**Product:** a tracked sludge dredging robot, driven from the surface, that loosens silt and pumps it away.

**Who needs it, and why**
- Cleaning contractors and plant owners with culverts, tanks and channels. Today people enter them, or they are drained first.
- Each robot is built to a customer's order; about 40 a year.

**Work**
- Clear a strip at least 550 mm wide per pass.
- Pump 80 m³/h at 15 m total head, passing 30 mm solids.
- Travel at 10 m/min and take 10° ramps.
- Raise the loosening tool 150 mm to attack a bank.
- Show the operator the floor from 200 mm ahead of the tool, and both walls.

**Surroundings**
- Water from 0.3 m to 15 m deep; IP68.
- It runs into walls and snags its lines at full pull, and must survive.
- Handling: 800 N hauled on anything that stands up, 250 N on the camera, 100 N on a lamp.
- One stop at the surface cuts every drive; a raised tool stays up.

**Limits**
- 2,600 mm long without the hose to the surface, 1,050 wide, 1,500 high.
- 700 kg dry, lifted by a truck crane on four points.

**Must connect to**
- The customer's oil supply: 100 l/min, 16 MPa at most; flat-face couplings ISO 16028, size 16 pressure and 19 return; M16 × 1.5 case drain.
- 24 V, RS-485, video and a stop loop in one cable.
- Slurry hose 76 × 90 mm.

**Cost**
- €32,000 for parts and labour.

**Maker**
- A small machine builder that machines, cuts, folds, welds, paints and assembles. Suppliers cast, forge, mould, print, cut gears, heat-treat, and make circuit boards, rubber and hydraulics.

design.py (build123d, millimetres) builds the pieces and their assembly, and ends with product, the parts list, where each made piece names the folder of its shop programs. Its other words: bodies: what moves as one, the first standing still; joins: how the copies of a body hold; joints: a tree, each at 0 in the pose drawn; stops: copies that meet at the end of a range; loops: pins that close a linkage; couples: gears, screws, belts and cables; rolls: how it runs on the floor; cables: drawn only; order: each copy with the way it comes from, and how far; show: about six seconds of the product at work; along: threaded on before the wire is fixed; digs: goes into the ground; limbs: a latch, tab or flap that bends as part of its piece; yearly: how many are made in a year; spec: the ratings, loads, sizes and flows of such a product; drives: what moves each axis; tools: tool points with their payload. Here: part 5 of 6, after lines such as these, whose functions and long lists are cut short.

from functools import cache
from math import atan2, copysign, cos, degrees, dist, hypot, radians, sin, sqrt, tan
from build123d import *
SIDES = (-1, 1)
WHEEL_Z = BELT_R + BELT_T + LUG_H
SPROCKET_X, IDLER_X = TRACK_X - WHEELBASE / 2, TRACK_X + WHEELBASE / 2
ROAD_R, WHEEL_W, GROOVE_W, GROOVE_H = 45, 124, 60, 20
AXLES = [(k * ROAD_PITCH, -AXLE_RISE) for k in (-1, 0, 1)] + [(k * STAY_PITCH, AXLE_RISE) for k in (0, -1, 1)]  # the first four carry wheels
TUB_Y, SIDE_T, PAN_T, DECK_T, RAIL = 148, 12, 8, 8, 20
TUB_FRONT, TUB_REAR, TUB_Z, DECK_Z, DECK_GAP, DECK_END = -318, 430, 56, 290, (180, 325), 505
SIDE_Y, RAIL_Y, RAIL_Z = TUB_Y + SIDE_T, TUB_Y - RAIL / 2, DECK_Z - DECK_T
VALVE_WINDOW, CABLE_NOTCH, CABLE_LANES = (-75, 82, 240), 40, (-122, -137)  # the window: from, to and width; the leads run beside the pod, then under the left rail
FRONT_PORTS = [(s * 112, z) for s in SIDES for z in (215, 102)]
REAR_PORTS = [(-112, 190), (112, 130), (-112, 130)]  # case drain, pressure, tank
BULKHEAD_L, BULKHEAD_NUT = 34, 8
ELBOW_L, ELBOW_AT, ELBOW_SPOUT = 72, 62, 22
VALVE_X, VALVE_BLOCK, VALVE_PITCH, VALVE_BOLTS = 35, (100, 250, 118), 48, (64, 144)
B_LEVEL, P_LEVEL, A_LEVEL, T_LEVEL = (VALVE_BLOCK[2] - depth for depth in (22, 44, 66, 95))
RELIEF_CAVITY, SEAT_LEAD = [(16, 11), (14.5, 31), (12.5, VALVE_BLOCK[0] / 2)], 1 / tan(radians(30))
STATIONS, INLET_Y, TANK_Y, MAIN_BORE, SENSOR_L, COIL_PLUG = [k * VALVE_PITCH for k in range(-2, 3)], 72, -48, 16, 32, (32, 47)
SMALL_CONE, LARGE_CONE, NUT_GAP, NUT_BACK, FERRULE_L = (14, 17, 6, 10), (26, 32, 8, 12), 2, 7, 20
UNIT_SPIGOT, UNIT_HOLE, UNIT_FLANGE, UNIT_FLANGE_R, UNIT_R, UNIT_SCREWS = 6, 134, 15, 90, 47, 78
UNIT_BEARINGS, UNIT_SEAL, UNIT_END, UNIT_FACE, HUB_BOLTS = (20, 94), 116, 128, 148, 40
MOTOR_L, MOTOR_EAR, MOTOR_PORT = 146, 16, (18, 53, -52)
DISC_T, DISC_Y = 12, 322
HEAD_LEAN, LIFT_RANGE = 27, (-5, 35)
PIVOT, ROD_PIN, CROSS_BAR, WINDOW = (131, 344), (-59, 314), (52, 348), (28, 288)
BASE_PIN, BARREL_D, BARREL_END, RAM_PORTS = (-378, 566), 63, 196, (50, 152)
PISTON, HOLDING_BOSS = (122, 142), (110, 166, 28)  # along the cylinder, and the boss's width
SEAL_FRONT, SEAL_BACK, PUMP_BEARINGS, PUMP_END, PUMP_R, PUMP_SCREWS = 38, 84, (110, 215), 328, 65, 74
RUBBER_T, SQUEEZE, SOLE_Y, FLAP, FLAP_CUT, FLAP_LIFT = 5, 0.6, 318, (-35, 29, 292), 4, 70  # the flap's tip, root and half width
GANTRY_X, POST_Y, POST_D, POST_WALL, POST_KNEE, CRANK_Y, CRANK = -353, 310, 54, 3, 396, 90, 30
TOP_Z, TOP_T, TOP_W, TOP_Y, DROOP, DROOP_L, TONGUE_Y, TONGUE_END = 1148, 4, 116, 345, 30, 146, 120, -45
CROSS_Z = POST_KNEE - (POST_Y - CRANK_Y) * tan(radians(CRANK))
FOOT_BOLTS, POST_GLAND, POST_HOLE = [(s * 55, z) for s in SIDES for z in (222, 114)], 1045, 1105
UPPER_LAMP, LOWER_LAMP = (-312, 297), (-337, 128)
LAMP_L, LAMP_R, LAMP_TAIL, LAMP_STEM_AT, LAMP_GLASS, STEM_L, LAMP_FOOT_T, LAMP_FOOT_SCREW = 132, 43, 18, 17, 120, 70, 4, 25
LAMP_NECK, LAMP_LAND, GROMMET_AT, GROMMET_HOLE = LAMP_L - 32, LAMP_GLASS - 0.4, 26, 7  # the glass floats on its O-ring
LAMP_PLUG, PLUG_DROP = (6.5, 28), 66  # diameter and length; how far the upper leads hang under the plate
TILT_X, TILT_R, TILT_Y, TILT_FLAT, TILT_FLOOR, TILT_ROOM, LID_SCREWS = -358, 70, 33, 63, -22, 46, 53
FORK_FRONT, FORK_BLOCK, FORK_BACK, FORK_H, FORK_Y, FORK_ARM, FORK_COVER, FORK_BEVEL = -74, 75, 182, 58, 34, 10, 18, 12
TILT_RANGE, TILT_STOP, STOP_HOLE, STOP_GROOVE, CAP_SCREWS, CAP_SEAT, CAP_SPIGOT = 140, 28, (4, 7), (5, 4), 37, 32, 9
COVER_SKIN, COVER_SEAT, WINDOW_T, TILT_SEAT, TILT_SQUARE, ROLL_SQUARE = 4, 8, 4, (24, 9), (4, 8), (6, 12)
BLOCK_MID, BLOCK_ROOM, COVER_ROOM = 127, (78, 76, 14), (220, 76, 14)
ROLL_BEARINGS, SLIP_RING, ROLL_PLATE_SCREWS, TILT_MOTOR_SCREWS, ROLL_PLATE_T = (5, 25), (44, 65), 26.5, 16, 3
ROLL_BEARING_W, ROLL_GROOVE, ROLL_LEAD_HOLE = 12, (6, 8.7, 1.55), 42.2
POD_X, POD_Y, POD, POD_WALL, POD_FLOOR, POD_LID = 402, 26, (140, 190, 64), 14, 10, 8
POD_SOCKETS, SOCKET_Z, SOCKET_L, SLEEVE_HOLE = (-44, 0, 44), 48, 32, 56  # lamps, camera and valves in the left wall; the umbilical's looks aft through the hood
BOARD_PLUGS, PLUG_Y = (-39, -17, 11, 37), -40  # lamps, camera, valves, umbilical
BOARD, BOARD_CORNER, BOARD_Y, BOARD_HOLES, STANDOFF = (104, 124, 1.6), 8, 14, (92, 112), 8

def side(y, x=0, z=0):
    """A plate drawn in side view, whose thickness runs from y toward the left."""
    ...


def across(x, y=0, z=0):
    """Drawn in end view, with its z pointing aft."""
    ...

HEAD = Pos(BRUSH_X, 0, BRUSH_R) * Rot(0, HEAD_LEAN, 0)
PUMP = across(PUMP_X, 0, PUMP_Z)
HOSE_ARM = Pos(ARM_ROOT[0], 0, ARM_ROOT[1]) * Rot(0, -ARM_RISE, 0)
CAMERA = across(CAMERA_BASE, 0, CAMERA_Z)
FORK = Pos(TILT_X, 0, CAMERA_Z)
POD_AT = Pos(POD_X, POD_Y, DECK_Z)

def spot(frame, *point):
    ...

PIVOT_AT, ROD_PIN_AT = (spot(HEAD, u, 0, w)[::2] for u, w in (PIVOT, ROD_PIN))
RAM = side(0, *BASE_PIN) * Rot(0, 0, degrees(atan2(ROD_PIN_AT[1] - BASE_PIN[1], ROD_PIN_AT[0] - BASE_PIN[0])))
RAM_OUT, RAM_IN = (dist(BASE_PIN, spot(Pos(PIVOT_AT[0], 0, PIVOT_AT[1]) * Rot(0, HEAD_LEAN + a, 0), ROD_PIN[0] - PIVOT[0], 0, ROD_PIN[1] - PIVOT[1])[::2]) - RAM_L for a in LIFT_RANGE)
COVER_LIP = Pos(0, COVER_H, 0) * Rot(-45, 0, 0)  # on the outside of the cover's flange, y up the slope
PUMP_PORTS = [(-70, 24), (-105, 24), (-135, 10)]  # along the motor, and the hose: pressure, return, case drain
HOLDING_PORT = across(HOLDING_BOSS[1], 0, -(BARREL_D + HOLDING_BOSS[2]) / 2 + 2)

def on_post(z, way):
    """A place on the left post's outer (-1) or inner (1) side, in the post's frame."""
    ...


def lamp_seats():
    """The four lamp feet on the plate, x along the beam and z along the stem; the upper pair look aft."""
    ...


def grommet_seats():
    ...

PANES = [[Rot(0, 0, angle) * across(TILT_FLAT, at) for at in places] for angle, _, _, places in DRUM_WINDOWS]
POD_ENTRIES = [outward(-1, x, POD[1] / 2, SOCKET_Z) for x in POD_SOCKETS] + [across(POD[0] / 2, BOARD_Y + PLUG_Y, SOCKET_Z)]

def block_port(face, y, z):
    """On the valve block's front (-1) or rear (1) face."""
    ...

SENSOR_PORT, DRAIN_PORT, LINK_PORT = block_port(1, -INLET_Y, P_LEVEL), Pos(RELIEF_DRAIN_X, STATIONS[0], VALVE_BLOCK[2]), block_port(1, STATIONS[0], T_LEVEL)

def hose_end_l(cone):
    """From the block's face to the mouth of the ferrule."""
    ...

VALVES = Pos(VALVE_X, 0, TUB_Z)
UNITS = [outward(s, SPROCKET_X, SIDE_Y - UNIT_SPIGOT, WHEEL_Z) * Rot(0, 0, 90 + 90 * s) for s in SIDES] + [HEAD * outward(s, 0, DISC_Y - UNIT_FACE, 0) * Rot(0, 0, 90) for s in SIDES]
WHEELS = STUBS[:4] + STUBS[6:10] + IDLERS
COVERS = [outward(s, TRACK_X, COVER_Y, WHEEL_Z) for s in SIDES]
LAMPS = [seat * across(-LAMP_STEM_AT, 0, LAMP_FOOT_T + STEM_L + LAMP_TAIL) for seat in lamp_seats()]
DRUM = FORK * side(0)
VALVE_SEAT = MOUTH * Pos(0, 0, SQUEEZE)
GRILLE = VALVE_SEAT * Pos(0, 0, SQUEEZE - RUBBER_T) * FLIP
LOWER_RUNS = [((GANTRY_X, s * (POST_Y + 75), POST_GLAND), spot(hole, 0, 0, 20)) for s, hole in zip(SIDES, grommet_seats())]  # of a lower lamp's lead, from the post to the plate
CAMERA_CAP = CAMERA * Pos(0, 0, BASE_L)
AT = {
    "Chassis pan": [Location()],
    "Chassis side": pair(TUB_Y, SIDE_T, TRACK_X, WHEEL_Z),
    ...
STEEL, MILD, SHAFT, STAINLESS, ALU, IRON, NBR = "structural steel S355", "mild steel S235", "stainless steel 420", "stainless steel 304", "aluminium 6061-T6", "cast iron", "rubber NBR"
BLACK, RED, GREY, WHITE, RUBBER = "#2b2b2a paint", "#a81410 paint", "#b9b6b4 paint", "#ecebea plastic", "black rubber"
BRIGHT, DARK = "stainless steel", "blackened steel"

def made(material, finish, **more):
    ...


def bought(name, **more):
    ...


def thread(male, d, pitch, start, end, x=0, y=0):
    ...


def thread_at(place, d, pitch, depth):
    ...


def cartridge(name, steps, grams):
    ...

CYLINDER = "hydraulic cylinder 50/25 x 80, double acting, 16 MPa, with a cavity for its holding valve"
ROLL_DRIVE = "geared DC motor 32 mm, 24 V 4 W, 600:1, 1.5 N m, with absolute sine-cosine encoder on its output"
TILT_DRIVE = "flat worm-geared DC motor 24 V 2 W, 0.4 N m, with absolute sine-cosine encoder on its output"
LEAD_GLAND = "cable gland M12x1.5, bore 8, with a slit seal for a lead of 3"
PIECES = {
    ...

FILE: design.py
    "Impeller": made("alloy steel 42CrMo4", BLACK),
    "Impeller washer": made(STAINLESS, BRIGHT),
    "Impeller bolt": bought("ISO4017 M12x25", finish=BRIGHT),
    "Seal plate": made(IRON, BLACK),
    "Oil plug": bought("taper plug DIN 906 M10x1", finish=BRIGHT, grams=4, threads=[thread(True, 10, 1, 0, -8)]),
    "Seal seat": bought("mechanical seal 40 mm, silicon carbide", finish=BRIGHT, grams=60),
    "Seal head": bought("mechanical seal 40 mm, silicon carbide", finish=BRIGHT, grams=180),
    "Lip seal": bought("shaft seal 45x62x8", material=NBR, finish=RUBBER),
    "Bearing cap": made(IRON, "cast iron"),
    "Pump housing": made(IRON, BLACK),
    "Inspection plug": bought("taper plug DIN 906 M14x1.5", finish=BRIGHT, grams=7, threads=[thread(True, 14, 1.5, 0, -8)]),
    "Pump housing screw": bought("ISO4762 M8x30", finish=BRIGHT),
    "Pump shaft": made("alloy steel 42CrMo4", "chrome"),
    "Key": bought("parallel key DIN 6885 A 8x7x25", finish="steel", grams=10),
    "Front inner ring": bought("ball bearing 6310-2RS C3, greased for life", finish="steel", grams=400),
    "Front outer ring": bought("ball bearing 6310-2RS C3, greased for life", finish="steel", grams=680),
    "Rear inner ring": bought("ball bearing 6307-2RS C3, greased for life", finish="steel", grams=170),
    "Rear outer ring": bought("ball bearing 6307-2RS C3, greased for life", finish="steel", grams=290),
    "Coupling": made("steel C45", "blackened steel"),
    "Coupling screw": bought("ISO4026 M6x10", finish=BRIGHT),
    "Pump motor": bought("hydraulic gear motor 28 cm3, SAE A, 64 N m at 16 MPa, with case drain", finish=BLACK, grams=8500),
    "Pump motor shaft": bought("hydraulic gear motor 28 cm3, SAE A, 64 N m at 16 MPa, with case drain", finish="steel", grams=500),
    "Outlet O-ring": bought("ORING 78x2.5", material=NBR),
    "Outlet flange": made(STAINLESS, BLACK),
    "Outlet bolt": bought("ISO4017 M6x20", finish=BRIGHT),
    "Pipe stub": made(STAINLESS, BLACK),
    "Pipe fall": made(STAINLESS, BLACK),
    "Pipe tail": made(STAINLESS, BLACK),
    "Pipe lug": made(STAINLESS, BLACK),
    "Hose bead": made(STAINLESS, BLACK),
    "Hose": bought("corrugated spiral slurry hose 76 x 90, 6 bar, bend radius 150", material="rubber NR", finish="#23272b plastic", grams=3200),
    "Hose clip": bought("heavy hose clip 86-91", material=STAINLESS, finish=DARK, grams=100),
    "Hose arm": made(STAINLESS, BRIGHT),
    "Arm shim": made(STAINLESS, BRIGHT),
    "Arm bolt": bought("ISO4017 M10x30", finish=BRIGHT),
    "Saddle cheek": made(STAINLESS, BRIGHT),
    "Hose strap": made(STAINLESS, BRIGHT),
    "Strap bolt": bought("ISO4017 M6x16", finish=BRIGHT),
    "Strap nut": bought("ISO4032 M6", finish=BRIGHT),
    "Duct flange": made(STEEL, BLACK),
    "Duct bolt": bought("ISO4762 M10x30", finish=DARK),
    "Duct neck": made(STEEL, BLACK),
    "Duct leg": made(STEEL, BLACK),
    "Duct lug": made(STEEL, BLACK),
    "Pivot tube": made(STEEL, BLACK),
    "Pivot bush": made("phosphor bronze", "bronze"),
    "Nozzle top": made(STEEL, BLACK),
    "Nozzle front": made(STEEL, BLACK),
    "Nozzle back": made(STEEL, BLACK),
    "Front flare": made(STEEL, BLACK),
    "Rear flare": made(STEEL, BLACK),
    "Nozzle cheek": made(STEEL, BLACK),
    "Nozzle rim": made(STEEL, BLACK),
    "Nozzle strut": made(STEEL, BLACK),
    "Strut shim": made(STAINLESS, BRIGHT),
    "Strut washer": bought("ISO7089 M12", finish=DARK),
    "Strut bolt": bought("ISO4017 M12x30", finish=DARK),
    "Nozzle skirt": made("rubber NR", RUBBER),
    "Skirt bar": made(STEEL, BLACK),
    "Skirt screw": bought("ISO10642 M6x25", finish=BRIGHT),
    "Side skirt": made("rubber NR", RUBBER),
    "Side bar": made(STEEL, BLACK),
    "Side screw": bought("ISO10642 M6x20", finish=DARK),
    "Foot valve": made("rubber NR", RUBBER),
    "Nozzle grille": made(STEEL, BLACK),
    "Grille screw": bought("ISO10642 M6x25", finish=BRIGHT),
    "Arm plate": made(STEEL, BLACK),
    "Arm rim": made(MILD, BLACK),
    "Arm wall": made(STEEL, BLACK),
    "Motor drum": made(STEEL, BLACK),
    "Drum ring": made(STEEL, BLACK),
    "Box floor": made(STEEL, BLACK),
    "Box wall": made(STEEL, BLACK),
    "Box front": made(MILD, BLACK),
    "Cross bar": made(STEEL, BLACK),
    "Left cheek": made(STEEL, BLACK),
    "Right cheek": made(STEEL, BLACK),
    "Guard": made(MILD, BLACK),
    "Tine seat": made(STEEL, BLACK),
    "Tine": made("spring steel", DARK),
    "Tine screw": bought("ISO4017 M8x16", finish=BRIGHT),
    "Cheek bolt": bought("ISO4017 M10x16", finish=BRIGHT),
    "Head pin": made(SHAFT, BRIGHT),
    "Base pin": made(SHAFT, BRIGHT),
    "Rod spacer": made("acetal (POM)", "black plastic"),
    "Keeper": made(STEEL, BLACK),
    "Keeper screw": bought("ISO7380 M6x16", finish=DARK),
    "Cylinder barrel": bought(CYLINDER, finish=BLACK, grams=3900, threads=[thread_at(HOLDING_PORT, 16, 1.5, RELIEF_CAVITY[0][1])]),
    "Cylinder rod": bought(CYLINDER, finish="chrome", grams=1300),
    "Holding valve": {**cartridge("counterbalance cartridge M16x1.5, set to 5.5 MPa, pilot ratio 4.5", RELIEF_CAVITY, 80), "finish": DARK},
    "End disc": made(ALU, BLACK),
    "Core liner": made(ALU, BLACK),
    "Left core": made("HDPE", WHITE),
    "Right core": made("HDPE", WHITE),
    "Left tufts": bought("nylon bristle tufts 6 x 72 on draw wire", material="PA6", finish=WHITE, grams=110),
    "Right tufts": bought("nylon bristle tufts 6 x 72 on draw wire, other hand", material="PA6", finish=WHITE, grams=110),
    "Core screw": bought("ISO10642 M6x30", finish=BRIGHT),
    "Post": made(STEEL, BLACK, threads=[thread_at(on_post(POST_GLAND, -1), 12, 1.5, POST_WALL)]),
    "Crank": made(STEEL, BLACK),
    "Cross tube": made(STEEL, BLACK),
    "Gantry foot": made(STEEL, BLACK),
    "Gantry rib": made(STEEL, BLACK),
    "Gantry bolt": bought("ISO4017 M10x30", finish=BRIGHT),
    "Gantry nut": bought("ISO4032 M10", finish=BRIGHT),
    "Lamp plate": made(STEEL, BLACK),
    "Lead gland": bought(LEAD_GLAND, finish=BRIGHT, grams=12, threads=[thread(True, 12, 1.5, 0, -8)]),
    "Gland seal": bought(LEAD_GLAND, material=NBR, finish=RUBBER, grams=1),
    "Post bush": bought("slit snap bush for a hole of 24", material="PA6", finish="black plastic"),
    "Foot bush": bought("slit snap bush for a hole of 24, plate of 8", material="PA6", finish="black plastic"),
    "Grommet": bought("grommet 3 x 7, for plate of 4", material=NBR, finish=RUBBER),
    "Lamp foot": made(STAINLESS, RED),
    "Lamp foot screw": bought("ISO7380 M4x8", finish=DARK),
    "Lamp stem": made(SHAFT, RED, threads=[thread(True, 10, 1.5, -18, -3), thread(True, 10, 1.5, STEM_L + 3, STEM_L + 12.5)]),
    "Stem nut": bought("ISO4032 M10", finish=DARK),
    "Lamp body": made(ALU, RED, threads=[thread(True, 74, 1.5, LAMP_NECK + 3, LAMP_LAND), dict(male=False, d=10, pitch=1.5, **{"from": (0, -LAMP_TAIL, LAMP_STEM_AT), "to": (0, -5.5, LAMP_STEM_AT)})]),
    "Lamp potting": bought("polyurethane potting resin", finish="black plastic", grams=3),
    "LED module": bought("LED module 24 V 10 W with reflector", finish="aluminium", grams=30),
    "Lamp O-ring": bought("ORING 56x2.5", material=NBR),
    "Lamp glass": bought("toughened lamp glass 70 x 6", material="glass", finish="dark red clear", grams=58),
    "Lamp bezel": made(ALU, RED, threads=[thread(False, 74, 1.5, LAMP_NECK, LAMP_GLASS - 1)]),
    "Lamp plug": bought("in-line micro plug and socket, 2 ways 2 A, IP68", finish="black plastic", grams=2),
    "Camera bracket": made(STAINLESS, GREY),
    "Bracket screw": bought("ISO4762 M6x16", finish=BRIGHT),
    "Bracket nut": bought("ISO4032 M6", finish=BRIGHT),
    "Camera base": made(ALU, GREY),
    "Base screw": bought("ISO7380 M6x12", finish=BRIGHT),
    "Camera cap": made(ALU, GREY),
    "Cap O-ring": bought("ORING 60x2", material=NBR),
    "Cap screw": bought("ISO10642 M3x12", finish=BRIGHT),
    "Camera socket": bought("subsea bulkhead socket M12x1.5 with its plug, 16 ways 2 A, keyed", finish=BRIGHT, grams=35, threads=[thread(True, 12, 1.5, 0, -8)]),
    "Roll seal": bought("shaft seal 25x42x5, pressure type with a short lip, 5 bar", material=NBR, finish=RUBBER),
    "Roll inner ring": bought("BEARING 6004"),
    "Roll outer ring": bought("BEARING 6004"),
    "Roll circlip": bought("circlip DIN 471 20x1.2", material="spring steel", finish=DARK, grams=1),
    "Slip ring stator": bought("through-bore slip ring 12 mm, 12 ways 2 A", finish="black plastic", grams=45),
    "Slip ring rotor": bought("through-bore slip ring 12 mm, 12 ways 2 A", finish="black plastic", grams=15),
    "Roll plate": made(STAINLESS, BRIGHT),
    "Roll plate screw": bought("ISO10642 M3x8", finish=BRIGHT),
    "Roll motor": bought(ROLL_DRIVE, finish="steel", grams=150, threads=[thread(False, 3, 0.5, 0, 7, 0, s * 12) for s in SIDES]),
    "Roll motor shaft": bought(ROLL_DRIVE, finish="steel", grams=10),
    "Roll motor screw": bought("ISO10642 M3x8", finish=BRIGHT),
    "Roll shaft": made(STAINLESS, BRIGHT),
    "Roll flange screw": bought("ISO4762 M4x14", finish=BRIGHT),
    "Fork block": made(ALU, GREY),
    "Roll O-ring": bought("ORING 12x2", material=NBR),
    "Purge washer": bought("bonded sealing washer M10", finish=BRIGHT, grams=1),
    "Purge plug": bought("ISO4762 M10x16", finish=BRIGHT),
    "Block O-ring": bought("O-ring 96x2", material=NBR, finish=RUBBER),
    "Left fork arm": made(ALU, GREY),
    "Right fork arm": made(ALU, GREY),
    "Cover O-ring": bought("O-ring 186x2", material=NBR, finish=RUBBER),
    "Fork cover": made(ALU, GREY),
    "Short cover screw": bought("ISO4762 M4x16", finish=DARK),
    "Long cover screw": bought("ISO4762 M4x25", finish=DARK),
    "Tilt seal": bought("shaft seal 18x24x4, pressure type with a short lip, 5 bar", material=NBR, finish=RUBBER),
    "Tilt inner ring": bought("BEARING 6802"),
    "Tilt outer ring": bought("BEARING 6802"),
    "Tilt motor": bought(TILT_DRIVE, finish="steel", grams=45),
    "Tilt motor shaft": bought(TILT_DRIVE, finish="steel", grams=4),
    "Tilt motor screw": bought("ISO4762 M3x8", finish=BRIGHT),
    "Camera drum": made(ALU, GREY),
    "Drum lid": made(ALU, GREY),
    "Drum O-ring": bought("ORING 88x2", material=NBR),
    "Drum lid screw": bought("ISO10642 M3x10", finish=BRIGHT),
    "Drum screw": bought("ISO4762 M4x8", finish=DARK),
    "Stop pin": bought("ISO2338 4x10", finish=BRIGHT),
    "Camera window": bought("window glass 42 x 42 x 4", material="glass", finish="#30343a plastic", grams=17),
    "Camera lamp": bought("potted LED tile 24 V 1 W", finish="#c9c9c4 plastic", grams=6),
    "Camera module": bought("zoom camera module 1080p, 24 V 4 W", finish="black plastic", grams=70),
    "Module screw": bought("ISO4762 M3x8", finish=BRIGHT),
    "Left hood": made(STEEL, BLACK),
    "Right hood": made(STEEL, BLACK),
    "Hood top": made(STEEL, BLACK),
    "Hood back": made(STEEL, BLACK),
    "Hood side screw": bought("ISO7380 M5x12", finish=DARK),
    "Hood foot screw": bought("ISO4017 M6x10", finish=BRIGHT),
    "Pod": made(ALU, "aluminium"),
    "Pod screw": bought("ISO4762 M6x20", finish=BRIGHT),
    "Pod socket": bought("subsea bulkhead socket M16x1.5 with its plug, 16 ways 5 A, each keyed its own way", finish=BRIGHT, grams=70, threads=[thread(True, 16, 1.5, 0, -14)]),
    "Umbilical socket": bought("subsea bulkhead socket M16x1.5, 10 ways 10 A, keyed", finish=BRIGHT, grams=90, threads=[thread(True, 16, 1.5, 0, -14)]),
    "Standoff": bought("hexagon standoff M3x8, male and female", finish="brass", grams=1.5, threads=[thread(True, 3, 0.5, 0, -5), thread(False, 3, 0.5, STANDOFF, STANDOFF - 6)]),
    "Control board": made("FR4", "green"),
    "Board screw": bought("ISO4762 M3x6", finish=BRIGHT),
    "Pod O-ring": bought("O-ring 173x2", material=NBR, finish=RUBBER),
    "Pod lid": made("aluminium 5052-H32", "aluminium"),
    "Pod lid screw": bought("ISO4762 M4x16", finish=BRIGHT),
}
for title, entry in PIECES.items():
    if "bought" not in entry:
        entry["folder"] = title.lower().replace(" ", "_")


def every(*names):
    return [f"{name}-{k + 1}" for name in names for k in range(len(AT[name]))]


def share(k, count, *names):
    """The k-th of so many equal shares of each piece's copies."""
    return [c for name in names for n in [len(AT[name]) // count] for c in every(name)[k * n:(k + 1) * n]]


def axis_of(frame, way=1):
    return tuple(round(way * v, 9) + 0.0 for v in Plane(frame).z_dir)


def place_of(copy):
    name, _, k = copy.rpartition("-")
    return AT[name][int(k) - 1]


def put(names, way, travel, *further):
    """further: the moves that lead on out of the product, where one straight move doesn't."""
    step = {"put": [names] if isinstance(names, str) else names}
    return {**step, "path": [tuple(travel * v for v in way), *further]} if further else {**step, "from": way, "travel": travel}


def fit(names, travel, *further, way=1):
    """Steps that bring copies in along their own axes, as screws, nuts and rings go."""
    ways = {}
    for copy in names:
        ways.setdefault(axis_of(place_of(copy), way), []).append(copy)
    return [put(group, direction, travel, *further) for direction, group in ways.items()]


def group(name, first, *steps):
    return {"group": name, "steps": [{"put": [first]}, *steps]}


def joined(kind, *pairs):
    """Each copy of the first name to the second, or copy by copy where their counts divide."""
    lists = [(every(a) if a in AT else [a], every(b) if b in AT else [b]) for a, b in pairs]
    return [[a[k * len(a) // n], b[k * len(b) // n], kind] for a, b in lists for n in [max(len(a), len(b))] for k in range(n)]


UP, DOWN, AHEAD, AFT, LEFT, RIGHT = (0, 0, 1), (0, 0, -1), (-1, 0, 0), (1, 0, 0), (0, -1, 0), (0, 1, 0)
HANDS, OUT, HIGH, FAR_AHEAD = ("left", "right"), (LEFT, RIGHT), (0, 0, 300), (-400, 0, 0)
HEAD_UP, HEAD_AHEAD, ARM_AFT = axis_of(HEAD), axis_of(HEAD * across(0), -1), axis_of(HOSE_ARM * across(0))
WHEEL_NAMES = [f"{hand} {wheel}" for hand in HANDS for wheel in ("front road wheel", "middle road wheel", "rear road wheel", "carrier wheel")] + [f"{hand} idler" for hand in HANDS]
WHEEL_COPIES = every("Road wheel", "Idler")
WHEEL_AXLES = every("Axle")[:4] + every("Axle")[6:10] + every("Idler axle")
UNIT_NAMES = [f"{hand} {wheel}" for wheel in ("sprocket", "brush") for hand in HANDS]


def unit_fixed(k):
    return share(k, 4, "Bearing housing", "Taper cup", "Cassette seal", "Orbital motor", "Housing screw", "Grease relief valve") + share(k, 5, "Motor screw", "Motor O-ring")


def unit_turning(k):
    return share(k, 4, "Output shaft", "Taper cone", "Cassette sleeve", "Lock nut", "Orbital motor shaft", "Grease nipple", "Hub washer", "Hub bolt")


BODIES = {
    "frame": every("Chassis pan"),
    **{UNIT_NAMES[k]: unit_turning(k) + share(k, 2, "Sprocket drum", "Sprocket") for k in (0, 1)},
    **{name: [WHEEL_COPIES[k], *share(k, 10, "Wheel outer ring", "Wheel seal")] for k, name in enumerate(WHEEL_NAMES)},
    "head": every("Arm plate", "Arm rim", "Arm wall", "Motor drum", "Drum ring", "Box floor", "Box wall", "Box front", "Cross bar", "Left cheek", "Right cheek", "Guard",
                  "Cheek bolt", "Head pin", "Rod spacer", "Tine seat", "Tine", "Tine screw") + every("Keeper")[:4] + every("Keeper screw")[:8] + unit_fixed(2) + unit_fixed(3),
    **{UNIT_NAMES[2 + k]: unit_turning(2 + k) + share(k, 2, "End disc", "Core liner", "Core screw") + every(f"{hand.title()} core", f"{hand.title()} tufts") for k, hand in enumerate(HANDS)},
    "barrel": every("Cylinder barrel", "Holding valve"),
    "rod": every("Cylinder rod"),
    "impeller": every("Pump shaft", "Impeller", "Impeller washer", "Impeller bolt", "Key", "Seal head", "Front inner ring", "Rear inner ring", "Coupling", "Coupling screw", "Pump motor shaft"),
    "camera fork": every("Roll shaft", "Roll inner ring", "Roll circlip", "Slip ring rotor", "Roll motor shaft", "Roll flange screw", "Roll O-ring", "Fork block", "Purge washer", "Purge plug", "Block O-ring",
                         "Left fork arm", "Right fork arm", "Cover O-ring", "Fork cover", "Short cover screw", "Long cover screw", "Tilt seal", "Tilt outer ring", "Tilt motor", "Tilt motor screw"),
    "camera drum": every("Camera drum", "Drum lid", "Drum O-ring", "Drum lid screw", "Drum screw", "Stop pin", "Camera window", "Camera lamp", "Camera module", "Module screw", "Tilt inner ring", "Tilt motor shaft"),
}

JOINS = [
    # MAG fillet welds; TIG on the stainless pipe, the hood and the rollers' aluminium
    # Every seam of nozzle, duct and discharge pipe is a continuous seal weld, and each weldment is leak tested at 2 bar before it is painted
    *joined("weld", ("Chassis side", "Chassis pan"), ("Deck rail", "Chassis side"), ("Tension lug", "Chassis side"), ("Arm lug", "Chassis pan"), ("Pump cradle", "Deck"), ("Pump foot", "Deck"),
            ("Fork bar", "Idler fork"), ("Sprocket", "Sprocket drum"), ("Cover rim", "Track cover"), ("Pipe stub", "Outlet flange"), ("Pipe fall", "Pipe stub"), ("Pipe tail", "Pipe fall"), ("Pipe lug", "Pipe tail"), ("Hose bead", "Pipe tail"),
            ("Duct neck", "Duct flange"), ("Duct leg", "Duct neck"), ("Duct lug", "Duct neck"), ("Duct lug", "Duct leg"), ("Pivot tube", "Duct lug"), ("Nozzle top", "Duct leg"),
            ("Nozzle front", "Nozzle top"), ("Nozzle back", "Nozzle top"), ("Front flare", "Nozzle front"), ("Rear flare", "Nozzle back"), ("Front flare", "Rear flare"),
            ("Front flare", "Nozzle top"), ("Rear flare", "Nozzle top"), ("Front flare", "Nozzle cheek"), ("Rear flare", "Nozzle cheek"), ("Core liner", "End disc"),
            ("Nozzle cheek", "Nozzle front"), ("Nozzle cheek", "Nozzle back"), ("Nozzle rim", "Nozzle front"), ("Nozzle rim", "Nozzle back"), ("Nozzle cheek", "Nozzle rim"),
            ("Nozzle strut", "Nozzle back"), ("Nozzle strut", "Nozzle rim"), ("Arm plate", "Arm rim"), ("Arm wall", "Arm plate-1"), ("Arm wall", "Arm plate-2"), ("Motor drum", "Arm plate"),
            ("Drum ring", "Motor drum"), ("Tine seat", "Arm rim"), ("Arm plate", "Box floor"), ("Box wall", "Box floor"), ("Box wall", "Box front"), ("Box wall", "Cross bar"), ("Guard-1", "Left cheek"), ("Guard-2", "Right cheek"),
            ("Crank", "Cross tube"), ("Post", "Crank"), ("Post", "Lamp plate"), ("Gantry foot", "Cross tube"), ("Gantry rib", "Gantry foot"), ("Gantry rib", "Cross tube"),
            ("Left hood", "Hood top"), ("Right hood", "Hood top"), ("Left hood", "Hood back"), ("Right hood", "Hood back")),
    *joined("press", ("Taper cup", "Bearing housing"), ("Taper cone", "Output shaft"), ("Cassette seal", "Bearing housing"), ("Cassette sleeve", "Output shaft"), ("Pivot bush", "Pivot tube"),
            ("Front inner ring", "Pump shaft"), ("Rear inner ring", "Pump shaft"), ("Lip seal", "Bearing cap"),
            ("Seal seat", "Seal plate"), ("Seal head", "Pump shaft"), ("Roll outer ring", "Camera base"), ("Roll inner ring", "Roll shaft"), ("Roll seal", "Camera base"),
            ("Slip ring rotor", "Roll shaft"), ("Tilt inner ring-1", "Drum lid"), ("Tilt inner ring-2", "Camera drum"), ("Stop pin", "Camera drum"),
            *((f"{name}-{k + 1}", f"{hand.title()} fork arm") for k, hand in enumerate(HANDS) for name in ("Tilt outer ring", "Tilt seal"))),
    *([ring_copy, wheel, "press"] for k, wheel in enumerate(WHEEL_COPIES) for ring_copy in share(k, 10, "Wheel outer ring", "Wheel seal")),
    *joined("snap", ("Roll circlip", "Roll shaft"), ("Grommet", "Lamp plate"), ("Post bush", "Post"), ("Foot bush", "Gantry foot")),
    *joined("tie", ("Left tufts", "Left core"), ("Right tufts", "Right core")),
    *joined("glue", ("LED module", "Lamp body"), ("Lamp potting", "Lamp body"), ("Camera window", "Camera drum"), ("Camera lamp", "Camera drum")),
    *joined("clamp", ("Hose clip", "Hose")),
]


def hinge(name, parent, frame, axis=LEFT, moves=None, **more):
    return dict(name=name, type="hinge", on=parent, moves=moves or name, at=tuple(frame.position), axis=axis, **more)


JOINTS = [
    *(hinge(name, "frame" if k < 2 else "head", UNITS[k] * Pos(0, 0, sum(UNIT_BEARINGS) / 2)) for k, name in enumerate(UNIT_NAMES)),
    *(hinge(name, "frame", WHEELS[k]) for k, name in enumerate(WHEEL_NAMES)),
    # At the lower stop the bristles bend 23 on the floor, and stay clear of the nozzle; at the upper one they are 200 over it
    hinge("head lift", "frame", side(0, *PIVOT_AT), RIGHT, "head", range=LIFT_RANGE),
    hinge("cylinder swing", "frame", RAM, RIGHT, "barrel"),
    dict(name="cylinder stroke", type="slide", on="barrel", moves="rod", at=spot(RAM, sum(PISTON) / 2, 0, 0), axis=axis_of(RAM * across(0)), range=(RAM_IN, RAM_OUT)),
    hinge("impeller", "frame", PUMP * Pos(0, 0, sum(PUMP_BEARINGS) / 2), AHEAD),
    hinge("camera roll", "frame", CAMERA * Pos(0, 0, (sum(ROLL_BEARINGS) + ROLL_BEARING_W) / 2), AFT, "camera fork"),
    hinge("camera tilt", "camera fork", FORK, RIGHT, "camera drum", range=(-TILT_RANGE, TILT_RANGE)),
]


def drive_unit(k):
    one = lambda name: share(k, 4, name)
    cups, cones, way, back = one("Taper cup"), one("Taper cone"), axis_of(UNITS[k]), axis_of(UNITS[k], -1)
    return group(f"{UNIT_NAMES[k]} drive", *one("Bearing housing"), put([cups[1], cones[1]], way, 50), put(one("Cassette seal") + one("Cassette sleeve"), way, 30), put(one("Output shaft"), way, 150),
                 put([cups[0], cones[0]], back, 50), put(one("Lock nut"), back, 30), put(share(k, 5, "Motor O-ring"), back, 10),
                 put(one("Orbital motor") + one("Orbital motor shaft"), back, 70), *fit(share(k, 5, "Motor screw"), 170), *fit(one("Grease nipple") + one("Grease relief valve"), 12))


def wheel_set(k):
    inner, outer, way = share(k, 10, "Wheel inner ring"), share(k, 10, "Wheel outer ring"), axis_of(WHEELS[k])
    sleeves = share(k, 8, "Inner sleeve", "Outer sleeve") if k < 8 else share(k - 8, 2, "Idler sleeve")
    return group(WHEEL_NAMES[k] + " set", WHEEL_COPIES[k], put([inner[0], outer[0]], axis_of(WHEELS[k], -1), 30), put(WHEEL_AXLES[k], way, 200), put([inner[1], outer[1]], way, 80),
                 *fit(share(k, 10, "Wheel seal"), 60), *fit(sleeves, 60))


def track(k):
    hand, out, inward, half = HANDS[k], OUT[k], OUT[1 - k], lambda *names: share(k, 2, *names)
    stubs = slice(6 * k, 6 * k + 6)
    return [
        drive_unit(k), put(f"@{hand} sprocket drive", out, 180), *fit(share(k, 4, "Housing screw"), 150),
        group(f"{hand} sprocket wheel", *half("Sprocket drum"), put(half("Sprocket"), inward, 50)), put(f"@{hand} sprocket wheel", out, 110), *fit(share(k, 4, "Hub washer"), 10), *fit(share(k, 4, "Hub bolt"), 40),
        group(f"{hand} tension screw", *half("Tension bolt"), put(half("Tension nut"), AFT, 70)), put(f"@{hand} tension screw", AHEAD, 70),
        wheel_set(8 + k), group(f"{hand} tensioner", *half("Idler fork"), put(half("Fork bar"), AHEAD, 20), put(f"@{hand} idler set", AFT, 160), *fit([f"Outer washer-{13 + k}"], 10), *fit([f"Outer axle bolt-{13 + k}"], 40)),
        put(f"@{hand} tensioner", AFT, 260), *fit([f"Inner washer-{13 + k}"], 70, HIGH), *fit(half("Idler clamp bolt"), 70, HIGH),
        # The endless belt goes on before the road wheels: with the idler backed off 30 it has 60 of slack, and its horns need 53 to pass the idler's tread
        put(half("Belt"), out, 180),
        # The slack belt is pushed off each wheel's place until the wheel lies over the horns
        *(step for n in range(4 * k, 4 * k + 4) for step in (wheel_set(n), {**put(f"@{WHEEL_NAMES[n]} set", out, 200), "aside": {f"Belt-{k + 1}": (0, 0, copysign(GROOVE_H, AXLES[n % 4][1]))}})),
        put(every("Axle")[stubs][4:], out, 200), *fit(every("Inner washer")[stubs], 60, HIGH), *fit(every("Inner axle bolt")[stubs], 60, HIGH),
        group(f"{hand} cover", *half("Track cover"), put(half("Cover rim"), inward, 60), put(half("Lifting eye"), axis_of(COVERS[k] * COVER_LIP), 40), *fit(half("Eye bolt"), 40), *fit(half("Eye nut"), 20)),
        put(f"@{hand} cover", out, 80), *fit(every("Outer washer")[stubs], 10), *fit(every("Outer axle bolt")[stubs], 40),
    ]


def brush(k):
    hand = HANDS[k]
    return [group(f"{hand} spool", f"End disc-{k + 1}", put(f"Core liner-{k + 1}", OUT[1 - k], 20)),
            group(f"{hand} roller", f"{hand.title()} core-1", {"put": every(f"{hand.title()} tufts"), "in_place": "threaded"}, put(f"@{hand} spool", OUT[k], 310), *fit(share(k, 2, "Core screw"), 40)),
            put(f"@{hand} roller", OUT[k], 320), *fit(share(2 + k, 4, "Hub washer"), 10), *fit(share(2 + k, 4, "Hub bolt"), 40)]


def lamp(k):
    one, stem = lambda name: share(k, 4, name), axis_of(lamp_seats()[k])
    return [group(f"lamp {k + 1}", *one("Lamp body"), *fit(one("Lamp stem"), 20, way=-1), {"put": one("Lamp potting"), "in_place": "poured"},
                  *(step for name in ("LED module", "Lamp O-ring", "Lamp glass", "Lamp bezel") for step in fit(one(name), 40))),
            put(one("Lamp foot"), stem, 10), *fit(one("Lamp foot screw"), 12), put(f"@lamp {k + 1}", stem, 30), *fit(one("Stem nut"), 15), put(one("Lamp plug"), AFT, 20)]


def fork_arm(k):
    half, out, inward = lambda *names: share(k, 2, *names), OUT[k], OUT[1 - k]
    return [group(f"{HANDS[k]} fork arm", f"{HANDS[k].title()} fork arm-1", put(half("Tilt inner ring", "Tilt outer ring"), inward, 15), put(half("Tilt seal"), inward, 10)), put(half("Block O-ring"), out, 10)]


ORDER = [
    {"put": every("Chassis pan")},
    *(step for k in (0, 1) for step in (put(f"Chassis side-{k + 1}", OUT[k], 30), put(f"Deck rail-{k + 1}", UP, 40), put(f"Tension lug-{k + 1}", OUT[k], 30))),
    put(every("Arm lug"), AFT, 30), *fit(every("Elbow coupling", "Drain union", "Pressure coupling", "Tank coupling", "Tow eye"), 40),
    *(step for nut in every("Bulkhead nut", "Drain nut", "Pressure nut", "Tank nut", "Tow nut") for step in fit([nut], 32, (0, -place_of(nut).position.Y / 2, 0), HIGH)),
    *track(0), *track(1),
    group("valves", "Valve block-1", *fit(every("Gallery plug", "Feed plug", "Drain plug"), 15), *fit(every("Lowering relief valve", "Lifting relief valve"), 45),
          *fit(every("Lift valve", "Track valve", "Pump valve", "Brush valve"), 90), *fit(every("Small stud coupling", "Large stud coupling", "Pressure sensor"), 20), put("Hatch-1", DOWN, 10), *fit(every("Valve block screw"), 30)),
    # The block rises bare of hoses; their nuts are made up from above
    put("@valves", DOWN, 220), *fit(every("Hatch screw"), 20), *fit(every("Small hose end"), 14, HIGH), *fit(every("Large hose end"), 24, HIGH),

    group("gantry", "Cross tube-1", put("Crank-1", LEFT, 60), put("Crank-2", RIGHT, 60), put(every("Post"), UP, 60), put("Lamp plate-1", UP, 40), put("Gantry foot-1", AFT, 20),
          put(every("Gantry rib"), DOWN, 30)),
    put("@gantry", AHEAD, 150), *fit(every("Gantry bolt"), 35), *fit(every("Gantry nut"), 17, HIGH),
    # The leads are drawn through with their plugs on, and bushes and seals are then closed round them
    *fit(every("Post bush"), 14), *fit(every("Foot bush"), 24, HIGH), *fit(every("Lead gland", "Gland seal"), 15),

    group("pump rotor", "Pump shaft-1", put(every("Front inner ring", "Front outer ring"), AHEAD, 140), put(every("Rear inner ring", "Rear outer ring"), AFT, 70), put("Key-2", RIGHT, 15),
          put("Coupling-1", AFT, 45), *fit(every("Coupling screw"), 20)),
    group("pump cap", "Bearing cap-1", put("Lip seal-1", AHEAD, 30), put("Oil chamber O-ring-1", AFT, 25)),
    group("pump casing", "Volute-1", put("Wear shim-1", AFT, 125), put("Wear plate-1", AFT, 125), *fit(every("Wear plate screw"), 130), *fit(every("Air valve"), 15)),
    group("pump cartridge", "Pump housing-1", put("@pump rotor", AHEAD, 240), put("@pump cap", AHEAD, 120), put("Housing O-ring-1", AHEAD, 90), put(every("Seal head", "Seal seat"), AHEAD, 90), put("Seal plate-1", AHEAD, 90),
          *fit(every("Pump housing screw"), 40), {"put": every("Volute O-ring"), "from": AHEAD, "travel": 30}, put("Key-1", RIGHT, 15), put("Impeller-1", AHEAD, 40), *fit(every("Impeller washer"), 50),
          *fit(every("Impeller bolt"), 70), *fit(every("Oil plug", "Inspection plug"), 20)),
    group("pump deck", "Deck-1", put("Pump cradle-1", UP, 30), put("Pump foot-1", UP, 30), put("@pump cartridge", AHEAD, 400), *fit(every("Pump foot screw"), 110), put("@pump casing", AHEAD, 240),
          *fit(every("Volute screw"), 50), put("Duct O-ring-1", AHEAD, 10)),
    put("@pump deck", UP, 60), *fit(every("Deck screw")[:6], 35),
    group("discharge pipe", "Outlet flange-1", put("Pipe stub-1", AFT, 30), put("Pipe fall-1", AFT, 60), put("Pipe tail-1", AFT, 60), put("Hose bead-1", AFT, 20),
          put("Pipe lug-1", LEFT, 20), put("Pipe lug-2", RIGHT, 20)),
    put("Outlet O-ring-1", AFT, 10), put("@discharge pipe", UP, 560), *fit(every("Outlet bolt")[:3], 22, HIGH), *fit(every("Outlet bolt")[3:], 22, (0, 300, 0)),
    put("Motor O-ring-5", AFT, 10), put(every("Pump motor", "Pump motor shaft"), AFT, 70), *fit(share(4, 5, "Motor screw"), 170),

    group("pod", "Pod-1", *fit(every("Pod socket", "Umbilical socket"), 20), *fit(every("Standoff"), 65), put("Control board-1", UP, 60), *fit(every("Board screw"), 55), put("Pod O-ring-1", UP, 10),
          put("Pod lid-1", UP, 10), *fit(every("Pod lid screw"), 25), put("Rear deck-1", DOWN, 50), *fit(every("Pod screw"), 30)),
    put("@pod", UP, 120), *fit(every("Deck screw")[6:], 35),

    group("nozzle", "Nozzle top-1", put(every("Nozzle front", "Nozzle back"), DOWN, 30), put("Nozzle rim-1", DOWN, 30), put(every("Nozzle strut"), AFT, 50),
          *(put(f"{name}-{k + 1}", OUT[k], 30) for name in ("Front flare", "Rear flare", "Nozzle cheek") for k in (0, 1))),
    group("duct", "Duct flange-1", put("Duct neck-1", AHEAD, 30), put("Duct leg-1", AHEAD, 80), put("@nozzle", DOWN, 80), put("Duct lug-1", LEFT, 50), put("Duct lug-2", RIGHT, 50),
          put("Pivot tube-1", LEFT, 140), *fit(every("Pivot bush"), 25),
          put(every("Side skirt"), axis_of(GRILLE), 40), *fit(every("Side bar"), 10), *fit(every("Side screw"), 25),
          *(put(f"{name}-1", axis_of(GRILLE), 110) for name in ("Foot valve", "Nozzle grille")), *fit(every("Grille screw"), 110),
          put(every("Nozzle skirt"), axis_of(GRILLE), 130), put(every("Skirt bar"), axis_of(GRILLE), 130), *fit(every("Skirt screw"), 40)),
    put("@duct", AHEAD, 200), *(put(bolt, AHEAD, 42, (0, 500 if place_of(bolt).position.Y > 0 else -500, 0)) for bolt in every("Duct bolt")),
    put(every("Strut shim"), UP, 90), *fit(every("Strut washer"), 220), *fit(every("Strut bolt"), 220),
    put(every("Cylinder barrel", "Cylinder rod"), UP, 90), *fit(every("Holding valve"), 45, HIGH),
    put("Base pin-1", LEFT, 130, FAR_AHEAD), *fit(every("Keeper")[4:], 40, FAR_AHEAD), *fit(every("Keeper screw")[8:], 40, FAR_AHEAD),

    drive_unit(2), drive_unit(3), *(group(f"{hand} guard", f"{hand.title()} cheek-1", put(f"Guard-{k + 1}", OUT[k], 20)) for k, hand in enumerate(HANDS)),
    group("brush head", "Arm plate-1", put("Arm rim-1", RIGHT, 20), put(every("Arm wall"), RIGHT, 70), put("Arm plate-2", RIGHT, 20), put("Box floor-1", HEAD_UP, 20), *fit(every("Motor drum"), 20), *fit(every("Drum ring"), 20),
          put("Box wall-1", LEFT, 20), put("Cross bar-1", RIGHT, 20), put("Box wall-2", RIGHT, 20), put("Box front-1", HEAD_AHEAD, 60),
          put("Tine seat-1", axis_of(HEAD, -1), 10), put("Tine-1", axis_of(HEAD, -1), 10), *fit(every("Tine screw"), 25),
          *(step for k, hand in enumerate(HANDS) for step in (put(f"@{hand} brush drive", OUT[k], 180), *fit(share(2 + k, 4, "Housing screw"), 150)))),
    put("@brush head", axis_of(RAM * across(0)), 260), put(every("Rod spacer"), axis_of(HEAD * Rot(0, 25, 0)), 110), put(every("Head pin"), LEFT, 170),
    *(put(f"@{hand} guard", OUT[k], 30) for k, hand in enumerate(HANDS)), *fit(every("Cheek bolt"), 25), *fit(every("Keeper")[:4], 10), *fit(every("Keeper screw")[:8], 22),
    *brush(0), *brush(1),

    *fit(every("Grommet"), 10), *(step for k in range(4) for step in lamp(k)),
    group("drum lid", "Drum lid-1", put("Drum O-ring-1", RIGHT, 12)),
    group("tilt drum", "Camera drum-1", *fit(every("Camera window", "Camera lamp", "Drum screw", "Stop pin"), 15), put("Camera module-1", LEFT, 60), *fit(every("Module screw"), 60), put("@drum lid", LEFT, 20), *fit(every("Drum lid screw"), 15)),
    group("camera head", "Fork block-1", *fit(every("Purge washer"), 5), *fit(every("Purge plug"), 20), put("Roll O-ring-1", AFT, 5), put("Roll shaft-1", AFT, 10), *fit(every("Roll flange screw"), 20), *fork_arm(0), *fork_arm(1),
          put("@left fork arm", LEFT, 20), put("@tilt drum", RIGHT, 90), put("@right fork arm", RIGHT, 20), put(every("Tilt motor", "Tilt motor shaft"), RIGHT, 20), *fit(every("Tilt motor screw"), 15),
          *fit(every("Cover O-ring"), 20), *fit(every("Fork cover"), 25), *fit(every("Short cover screw", "Long cover screw"), 40)),
    group("roll drive", "Roll plate-1", put(every("Roll motor", "Roll motor shaft"), AFT, 20), *fit(every("Roll motor screw"), 15)),
    group("camera cap", "Camera cap-1", put("Cap O-ring-1", AHEAD, 10), *fit(every("Camera socket"), 15)),
    group("camera", "Camera base-1", put(share(0, 2, "Roll inner ring", "Roll outer ring"), AHEAD, 20), put("Roll seal-1", AHEAD, 10), put("@camera head", AHEAD, 75), put(share(1, 2, "Roll inner ring", "Roll outer ring"), AFT, 100),
          put("Roll circlip-1", AFT, 95), put(every("Slip ring stator", "Slip ring rotor"), AFT, 85), put("@roll drive", AFT, 75), *fit(every("Roll plate screw"), 70), put("@camera cap", AFT, 15),
          *fit(every("Cap screw"), 15)),
    put("Camera bracket-1", UP, 10), put("Camera bracket-2", UP, 10), *fit(every("Bracket screw"), 20), *fit(every("Bracket nut"), 15), put("@camera", UP, 70), *fit(every("Base screw"), 15),

    group("hood", "Hood top-1", put("Left hood-1", LEFT, 30), put("Right hood-1", RIGHT, 30), put("Hood back-1", AFT, 80)),
    put("@hood", AFT, 680), *fit(every("Hood side screw"), 20), *fit(every("Hood foot screw"), 15),
    group("hose", "Hose-1", put(every("Hose clip"), axis_of(HOSE_ARM * across(0), -1), 120)),
    put("@hose", ARM_AFT, 140), put("Hose arm-1", axis_of(HOSE_ARM, -1), 70), put(every("Arm shim"), axis_of(HOSE_ARM), 70, tuple(300 * v for v in ARM_AFT), HIGH), *fit(every("Arm bolt"), 33, (0, 0, -40), (300, 0, 0)),
    put(every("Saddle cheek"), axis_of(HOSE_ARM), 90), put(every("Strap nut"), axis_of(HOSE_ARM), 80), put("Hose strap-1", axis_of(HOSE_ARM), 90), *fit(every("Strap bolt"), 20),
]


def lead(d, finish, body, *corners):
    """A hose or cable round corners (x, y, z), bent to 3.2 diameters; a body's name among them carries the corners that follow."""
    points = []
    for c in corners:
        body, points = (c, points) if isinstance(c, str) else (body, points + [(body, Vector(c))])
    ways = [(b - a).normalized() for (_, a), (_, b) in zip(points, points[1:])]
    through = [(*points[0], ways[0])]
    for (body, p), a, b in zip(points[1:], ways, ways[1:]):
        reach = 3.2 * d * tan(radians(a.get_angle(b)) / 2)
        through += [(body, p - a * reach, a), (body, p + b * reach, b)] if reach > 0.1 else [(body, p, a)]
    through.append((*points[-1], ways[-1]))
    return {"d": d, "finish": finish, "through": [[body, [round(v, 1) for v in p], [round(v, 3) for v in way]] for body, p, way in through]}


def hose(d, *corners):
    return lead(d, RUBBER, "frame", *corners)


def wire(d, *corners, body="frame"):
    return lead(d, "black plastic", body, *corners)


def port(face, y, level, cone=SMALL_CONE, out=0):
    """The mouth of a hose end on the valve block, or a point so far in front of it."""
    return spot(VALVES * block_port(face, y, level), 0, 0, hose_end_l(cone) + out)


def on_head(*corners):
    return ["head", *(spot(HEAD, *c) for c in corners)]


def from_board(k, out):
    """From the board's k-th plug, up and out through the pod's k-th entry, to a point so far outside the wall."""
    plug, entry = (BOARD_PLUGS[k], BOARD_Y + PLUG_Y), POD_AT * POD_ENTRIES[k]
    inside = [spot(entry, 0, 0, -POD_WALL - 8)] if k < 3 else []
    return [spot(POD_AT, *plug, SOCKET_Z - 19.8), spot(POD_AT, *plug, SOCKET_Z), *inside, spot(entry, 0, 0, out)]


def from_pod(k):
    """Out of the pod's left wall, forward under the leads of the sockets ahead, to a point over the gap between the decks."""
    lane, z = CABLE_LANES[0], DECK_Z + SOCKET_Z - 13.5 * k
    corners = from_board(k, POD_Y - POD[1] / 2 - lane)
    return [*corners, *([(corners[-1][0] - 45, lane, z)] if k else []), (300 + 6 * k, lane, z)]


def alongside(corners, offset):
    """The way that keeps beside corners, and ends so far off their last."""
    p = [Vector(c) for c in reversed(corners)]
    ways, out = [(b - a).normalized() for a, b in zip(p, p[1:])], [p[0] + Vector(offset)]
    for q, a, b in zip(p[1:], ways, ways[1:] + ways[-1:]):
        out.append(out[-1] + a * ((q - out[-1]).dot(a + b) / a.dot(a + b)))
    return [tuple(q) for q in reversed(out)]


def track_hoses(s):
    y, x, z = MOTOR_PORT
    mouth, station = s * (SIDE_Y - UNIT_SPIGOT + z), s * VALVE_PITCH
    return [hose(13, port(-1, station, level), port(-1, station, level, out=10), (SPROCKET_X + x, station, high), (SPROCKET_X + x, mouth, high))
            for level, high in ((B_LEVEL, WHEEL_Z + y), (A_LEVEL, WHEEL_Z - y))]


def wall_hoses(s):
    """From the outer stations to the couplings in the front wall, over and under the track motor."""
    return [hose(13, port(-1, 2 * s * VALVE_PITCH, level), port(-1, 2 * s * VALVE_PITCH, level, out=20), (-140, y, z), (TUB_FRONT + BULKHEAD_L, y, z))
            for level, (y, z) in zip((B_LEVEL, A_LEVEL), FRONT_PORTS[1 + s:])]


def riser(s, k):
    """From an elbow coupling up between the nozzle and the gantry; k is 0 for the upper one."""
    (y, z), x = FRONT_PORTS[1 + s + k], TUB_FRONT - ELBOW_AT
    way = [(x, 40, z), (-389, 46, 278), (-368, 92, 340)], [(x, 18, z), (-392, 18, 200), (-389, 26, 278), (-364, 74, 340)]
    return [(x, y - s * ELBOW_SPOUT, z), *((px, s * py, pz) for px, py, pz in way[k])]


def lift_hose(k):
    at = RAM_PORTS[k]
    return hose(10, *riser(-1, k), *([(-385, -96, 470)], [(-372, -78, 440), (-430, -64, 490)])[k], "barrel", spot(RAM, at, 48, BARREL_D / 2 + 22), spot(RAM, at, 9, BARREL_D / 2 + 22))


BRUSH_MOUTH = DISC_Y - UNIT_FACE + MOTOR_PORT[2]

def brush_hose(k):
    """In through the right cheek's window, down the arm and into a motor drum."""
    s, (u, w), (du, dw, _) = SIDES[k], WINDOW, MOTOR_PORT
    u, y = u - 15 + 12 * s, 14 * s
    return hose(12, *riser(1, k), (-385, 104 - 16 * k, 420), (-500, 168 - 40 * k, 470), *on_head((u, 152 - 28 * k, w), (u, y, w), (s * du, y, 120), (s * du, y, dw), (s * du, s * BRUSH_MOUTH, dw)))


LANE_Z = RAIL_Z - RAIL - 10


def up_post(s, x, y, z):
    """Under the left rail, clear of the valves, into the cross tube and up a post. x, y, z: this lead's place in the bundle."""
    return [(160, CABLE_LANES[1] + y, LANE_Z + z), (-90, CABLE_LANES[1] + y, LANE_Z + z), (-250, y, CROSS_Z + z), (GANTRY_X + x, y, CROSS_Z + z), (GANTRY_X + x, s * CRANK_Y, CROSS_Z + z), (GANTRY_X + x, s * (POST_Y - z), POST_KNEE)]


def lamp_lead(k):
    """The lead from the board to the lamp's plug, and the lamp's own tail."""
    s, lower, seat, plug = SIDES[k % 2], k > 1, lamp_seats()[k], AT["Lamp plug"][k]
    z = 2 * (2 * lower - 1)
    start = alongside([*from_pod(0), (240, CABLE_LANES[0], LANE_Z), (205, CABLE_LANES[0], LANE_Z)], (0, 2 * s, z))
    if lower:
        way = [(GANTRY_X, s * (POST_Y - z), POST_GLAND), LOWER_RUNS[k % 2][0]]
        tail = [LOWER_RUNS[k % 2][1], spot(grommet_seats()[k % 2], 0, 0, -32), spot(seat, 0, 0, -32)]
    else:
        way = [(GANTRY_X + 4, s * (POST_Y - z), POST_HOLE), (GANTRY_X + 4, s * (POST_Y - 48), POST_HOLE), (UPPER_LAMP[0], s * (POST_Y - 48), TOP_Z - PLUG_DROP), spot(seat, 0, 0, -PLUG_DROP)]
        tail = []
    return [wire(3, *start, *up_post(s, 4 * (not lower), 2 * s, z), *way, spot(plug, 0, 0, -LAMP_PLUG[1] / 2)),
            wire(3, spot(plug, 0, 0, LAMP_PLUG[1] / 2), *tail, spot(LAMPS[k], 0, 0, LAMP_STEM_AT), spot(LAMPS[k], 0, 0, 96))]


POLES = ((1, "red plastic"), (-1, "black plastic"))


def fork_lead(s, pole, finish):
    """From the slip ring's rotor through the roll shaft, the block and an arm: on the right to the tilt motor, on the left into the drum."""
    y, x, up = s * (FORK_Y + FORK_ARM + 7), s * 0.7, 0.6 * pole
    end = [spot(FORK, 50, y, up)] if s > 0 else [spot(FORK, 0, y, up), "camera drum", spot(FORK, 0, -6, up), spot(FORK, -7, -6, up)]
    return lead(1, finish, "camera fork", spot(CAMERA, x, 10 - up, SLIP_RING[0] + 0.5), spot(CAMERA, x, 8 - up, ROLL_LEAD_HOLE - up), spot(CAMERA, x, up - 1.2, ROLL_LEAD_HOLE - up),
                spot(FORK, BLOCK_MID, x, up - 1.2), spot(FORK, BLOCK_MID, y, up), *end)


def tile_lead(pane, pole, finish):
    """From the top of the camera module to one of its lamps."""
    x, y, z = spot(pane, 0, 0.6 * pole, TILT_ROOM - 10 - TILT_FLAT)
    return lead(1, finish, "camera drum", spot(DRUM, x, 16, z), spot(DRUM, x, y, z), spot(DRUM * pane, 0, 0.6 * pole, -WINDOW_T))


COIL_X, COIL_Z = VALVE_X + COIL_PLUG[0], TUB_Z + VALVE_BLOCK[2] + COIL_PLUG[1]
PUMP_MOUTHS = [spot(AT["Pump motor"][0], 70, 20, z) for z, _ in PUMP_PORTS]
CAP_LEAD = [spot(CAMERA_CAP, 0, -20, z) for z in (58, -2)]

# Oil: 100 l/min from the surface power pack, whose own relief valve holds it to 16 MPa, at the rear couplings (pressure, tank, case drain).
#   Five pressure-compensated valves feed the lift cylinder (2 l/min), each track motor (4 l/min), the pump motor (56 l/min) and the two brush motors in series (20 l/min).
#   The lift's valve opens both ports to tank at rest: the head hangs on the cylinder's holding valve, even if a hose bursts, and yields upward to a blow.
# 24 V, 7 A at work: from the surface supply through the umbilical socket to J1, behind a 12 A fuse. The socket also carries RS-485, video and the stop loop, which F9 (0.2 A) feeds.
#   The stop button at the surface opens that loop, and so relay K1, which feeds the valve coils and the camera's motors: the spools centre, tracks and brushes stop
#   against shut ports (on a slope the tracks still creep by their leakage), the lift is held, and the pump runs down.
#   Every branch that leaves the pod has a resettable fuse, so a fault in it leaves the rest working.
#   Valve coils, 24 V 0.8 A each, one of a valve's two at a time: F7 (5 A) and Q1 to Q10 through J2 and the valve harness, which also brings back the pressure sensor (5 V).
#   Four lamps, 24 V 0.42 A each: Q11 on the high side, F3 to F6 (0.75 A), J3, and one lead and in-line plug each.
#   Camera 24 V 0.3 A behind F2 (0.75 A), roll and tilt motors 24 V 0.3 A (bridges U4, U5, limited to 1 A) and their encoders (5 V): J4, the camera cable and the slip ring.
# 5 V, 0.5 A: converter U1, for the controller and the line driver, and behind F8 (0.2 A) for sensor and encoders.
CABLES = [
    *(line for s in SIDES for line in track_hoses(s) + wall_hoses(s)),
    *(line(k) for k in (0, 1) for line in (lift_hose, brush_hose)),
    # The brush motors stand back to back, so the link crosses over: oil enters them by opposite ports, and both brushes turn the same way
    # Its loop up the arm makes it 550 long, so it is joined while either motor is still out of its drum; the feeds are drawn in through the window afterwards
    lead(12, RUBBER, *on_head(*(corner for s in SIDES for corner in [(-s * MOTOR_PORT[0], s * BRUSH_MOUTH, MOTOR_PORT[1]), (-s * MOTOR_PORT[0], s * 95, MOTOR_PORT[1]), (-s * 45, 0, MOTOR_PORT[1]), (-s * 45, 0, 190)][::-s]))),
    *(hose(24, port(1, 0, level, LARGE_CONE), (x, y, TUB_Z + level), (x, y, z)) for level, (x, y, z) in zip((B_LEVEL, A_LEVEL), PUMP_MOUTHS)),
    hose(10, PUMP_MOUTHS[2], (*PUMP_MOUTHS[2][:2], REAR_PORTS[0][1]), (350, *REAR_PORTS[0]), (TUB_REAR - BULKHEAD_L, *REAR_PORTS[0])),
    *(hose(24, (TUB_REAR - BULKHEAD_L, y, z), (330, y, z), port(1, at, level, LARGE_CONE, 40), port(1, at, level, LARGE_CONE)) for at, level, (y, z) in zip((INLET_Y, TANK_Y), (P_LEVEL, T_LEVEL), REAR_PORTS[1:])),

    wire(6, *from_board(3, 14)),
    wire(6, *from_pod(2), (255, CABLE_LANES[0], COIL_Z), (190, STATIONS[0], COIL_Z), (COIL_X + 8, STATIONS[0], COIL_Z)),
    *(wire(6, (COIL_X, a + 10, COIL_Z), (COIL_X, b - 10, COIL_Z)) for a, b in zip(STATIONS, STATIONS[1:])),
    wire(4, (COIL_X + 8, STATIONS[1], COIL_Z), (150, STATIONS[1], COIL_Z), *(spot(VALVES * SENSOR_PORT, 0, 0, SENSOR_L + out) for out in (30, 0))),
    # The four two-core lamp leads are moulded into one plug. Each lead is drawn through its socket to the board
    *(line for k in range(4) for line in lamp_lead(k)),
    wire(6, *from_pod(1), (250, CABLE_LANES[0], LANE_Z - 7), (205, CABLE_LANES[0], LANE_Z - 7), *up_post(1, -7, -1, -6.5),
         (GANTRY_X - 8, POST_Y + 4, POST_GLAND), (GANTRY_X - 3, POST_Y + 4, POST_HOLE), (GANTRY_X - 3, 230, POST_HOLE), (GANTRY_X + 40, 40, 1136), (CAP_LEAD[0][0], 0, 1136), *CAP_LEAD),
    # Inside the cap the camera cable parts into two multi-core tails, for the slip ring and for the roll motor
    wire(2, CAP_LEAD[1], spot(CAMERA, 0, -20.5, SLIP_RING[1] + 38), spot(CAMERA, 20.5, -8, SLIP_RING[1] + 24), spot(CAMERA, 20.5, 0, SLIP_RING[1] + 12), spot(CAMERA, 20.5, 0, SLIP_RING[1])),
    wire(2, CAP_LEAD[1], spot(CAMERA, 0, -21, SLIP_RING[1] + 28), spot(CAMERA, 0, -16, SLIP_RING[1] + 24)),
    # The finer video, control and encoder cores lie with these supply pairs
    *(fork_lead(s, *pole) for s in SIDES for pole in POLES),
    *(tile_lead(pane, *pole) for pane in PANES[1] for pole in POLES),
]

product = {
    "name": "Tracked sludge dredging robot",
    "yearly": 40,
    "pieces": PIECES,
    "bodies": BODIES,
    "joins": JOINS,
    "joints": JOINTS,
    "loops": [{"between": ["rod", "head"], "at": (ROD_PIN_AT[0], 0, ROD_PIN_AT[1]), "axis": RIGHT}],
    "stops": [*({"joint": "cylinder stroke", "at": end, "between": every("Cylinder rod", "Cylinder barrel")} for end in (RAM_IN, RAM_OUT)),
              *({"joint": "camera tilt", "at": s * TILT_RANGE, "between": every("Stop pin", "Right fork arm")} for s in SIDES)],
    "limbs": [{"name": "foot valve", "of": "Foot valve-1", "box": [(FLAP[0] - 1, -FLAP[2] - 1, -RUBBER_T - 1), (FLAP[1], FLAP[2] + 1, 1)],
               "at": spot(VALVE_SEAT, FLAP[1], 0, -RUBBER_T / 2), "axis": RIGHT, "range": (0, FLAP_LIFT)}],
    "couples": [{"follows": name, "drive": f"{HANDS[k]} sprocket", "between": [wheel, f"Sprocket-{k + 1}"], "belt": f"Belt-{k + 1}"}
                for name, wheel in zip(WHEEL_NAMES, WHEEL_COPIES) for k in [HANDS.index(name.split()[0])]],
    # The centre of mass lies 114 behind the sprockets' axis, and 105 with the head raised: the robot tips forward on a slope of 20 degrees, and its nozzle clears one of 13
    "rolls": {"along": AHEAD, "wheels": [[f"{hand} sprocket", f"Sprocket-{k + 1}"] for k, hand in enumerate(HANDS)], "driven_by": "left sprocket"},
    "drives": [
        # 160 cm3, rated at 14 MPa and stalling at 16; 17 rpm gives 12 m/min, and the valve allows 25 at most, whatever the load
        *({"joint": UNIT_NAMES[k], "by": share(k, 4, "Orbital motor", "Orbital motor shaft"), "rated": 300, "peak": 340, "speed": 120} for k in (0, 1)),
        # The two brush motors run in series and share the pressure
        *({"joint": UNIT_NAMES[k], "by": share(k, 4, "Orbital motor", "Orbital motor shaft"), "rated": 170, "peak": 300, "speed": 720} for k in (2, 3)),
        # Lifting: 6 MPa on the rod side, less 0.5 on the bore, pulls 7.9 kN, on an arm of 85 with the head down and 93 as drawn. Lowering: 1.2 MPa, which can't jack the robot up
        {"joint": "head lift", "by": every("Cylinder barrel", "Cylinder rod"), "rated": 570, "peak": 680, "speed": 10},
        # 2,000 rpm gives 90 m3/h at about 17 m of head. In less than 0.6 m of water the pump is first filled down its hose: the foot valve holds the fill, and the air leaves at the volute's crown
        {"joint": "impeller", "by": every("Pump motor", "Pump motor shaft"), "rated": 60, "peak": 64, "speed": 12000},
        {"joint": "camera roll", "by": every("Roll motor", "Roll motor shaft"), "rated": 1.5, "peak": 2.5, "speed": 40},
        {"joint": "camera tilt", "by": every("Tilt motor", "Tilt motor shaft"), "rated": 0.4, "peak": 0.6, "speed": 40},
    ],
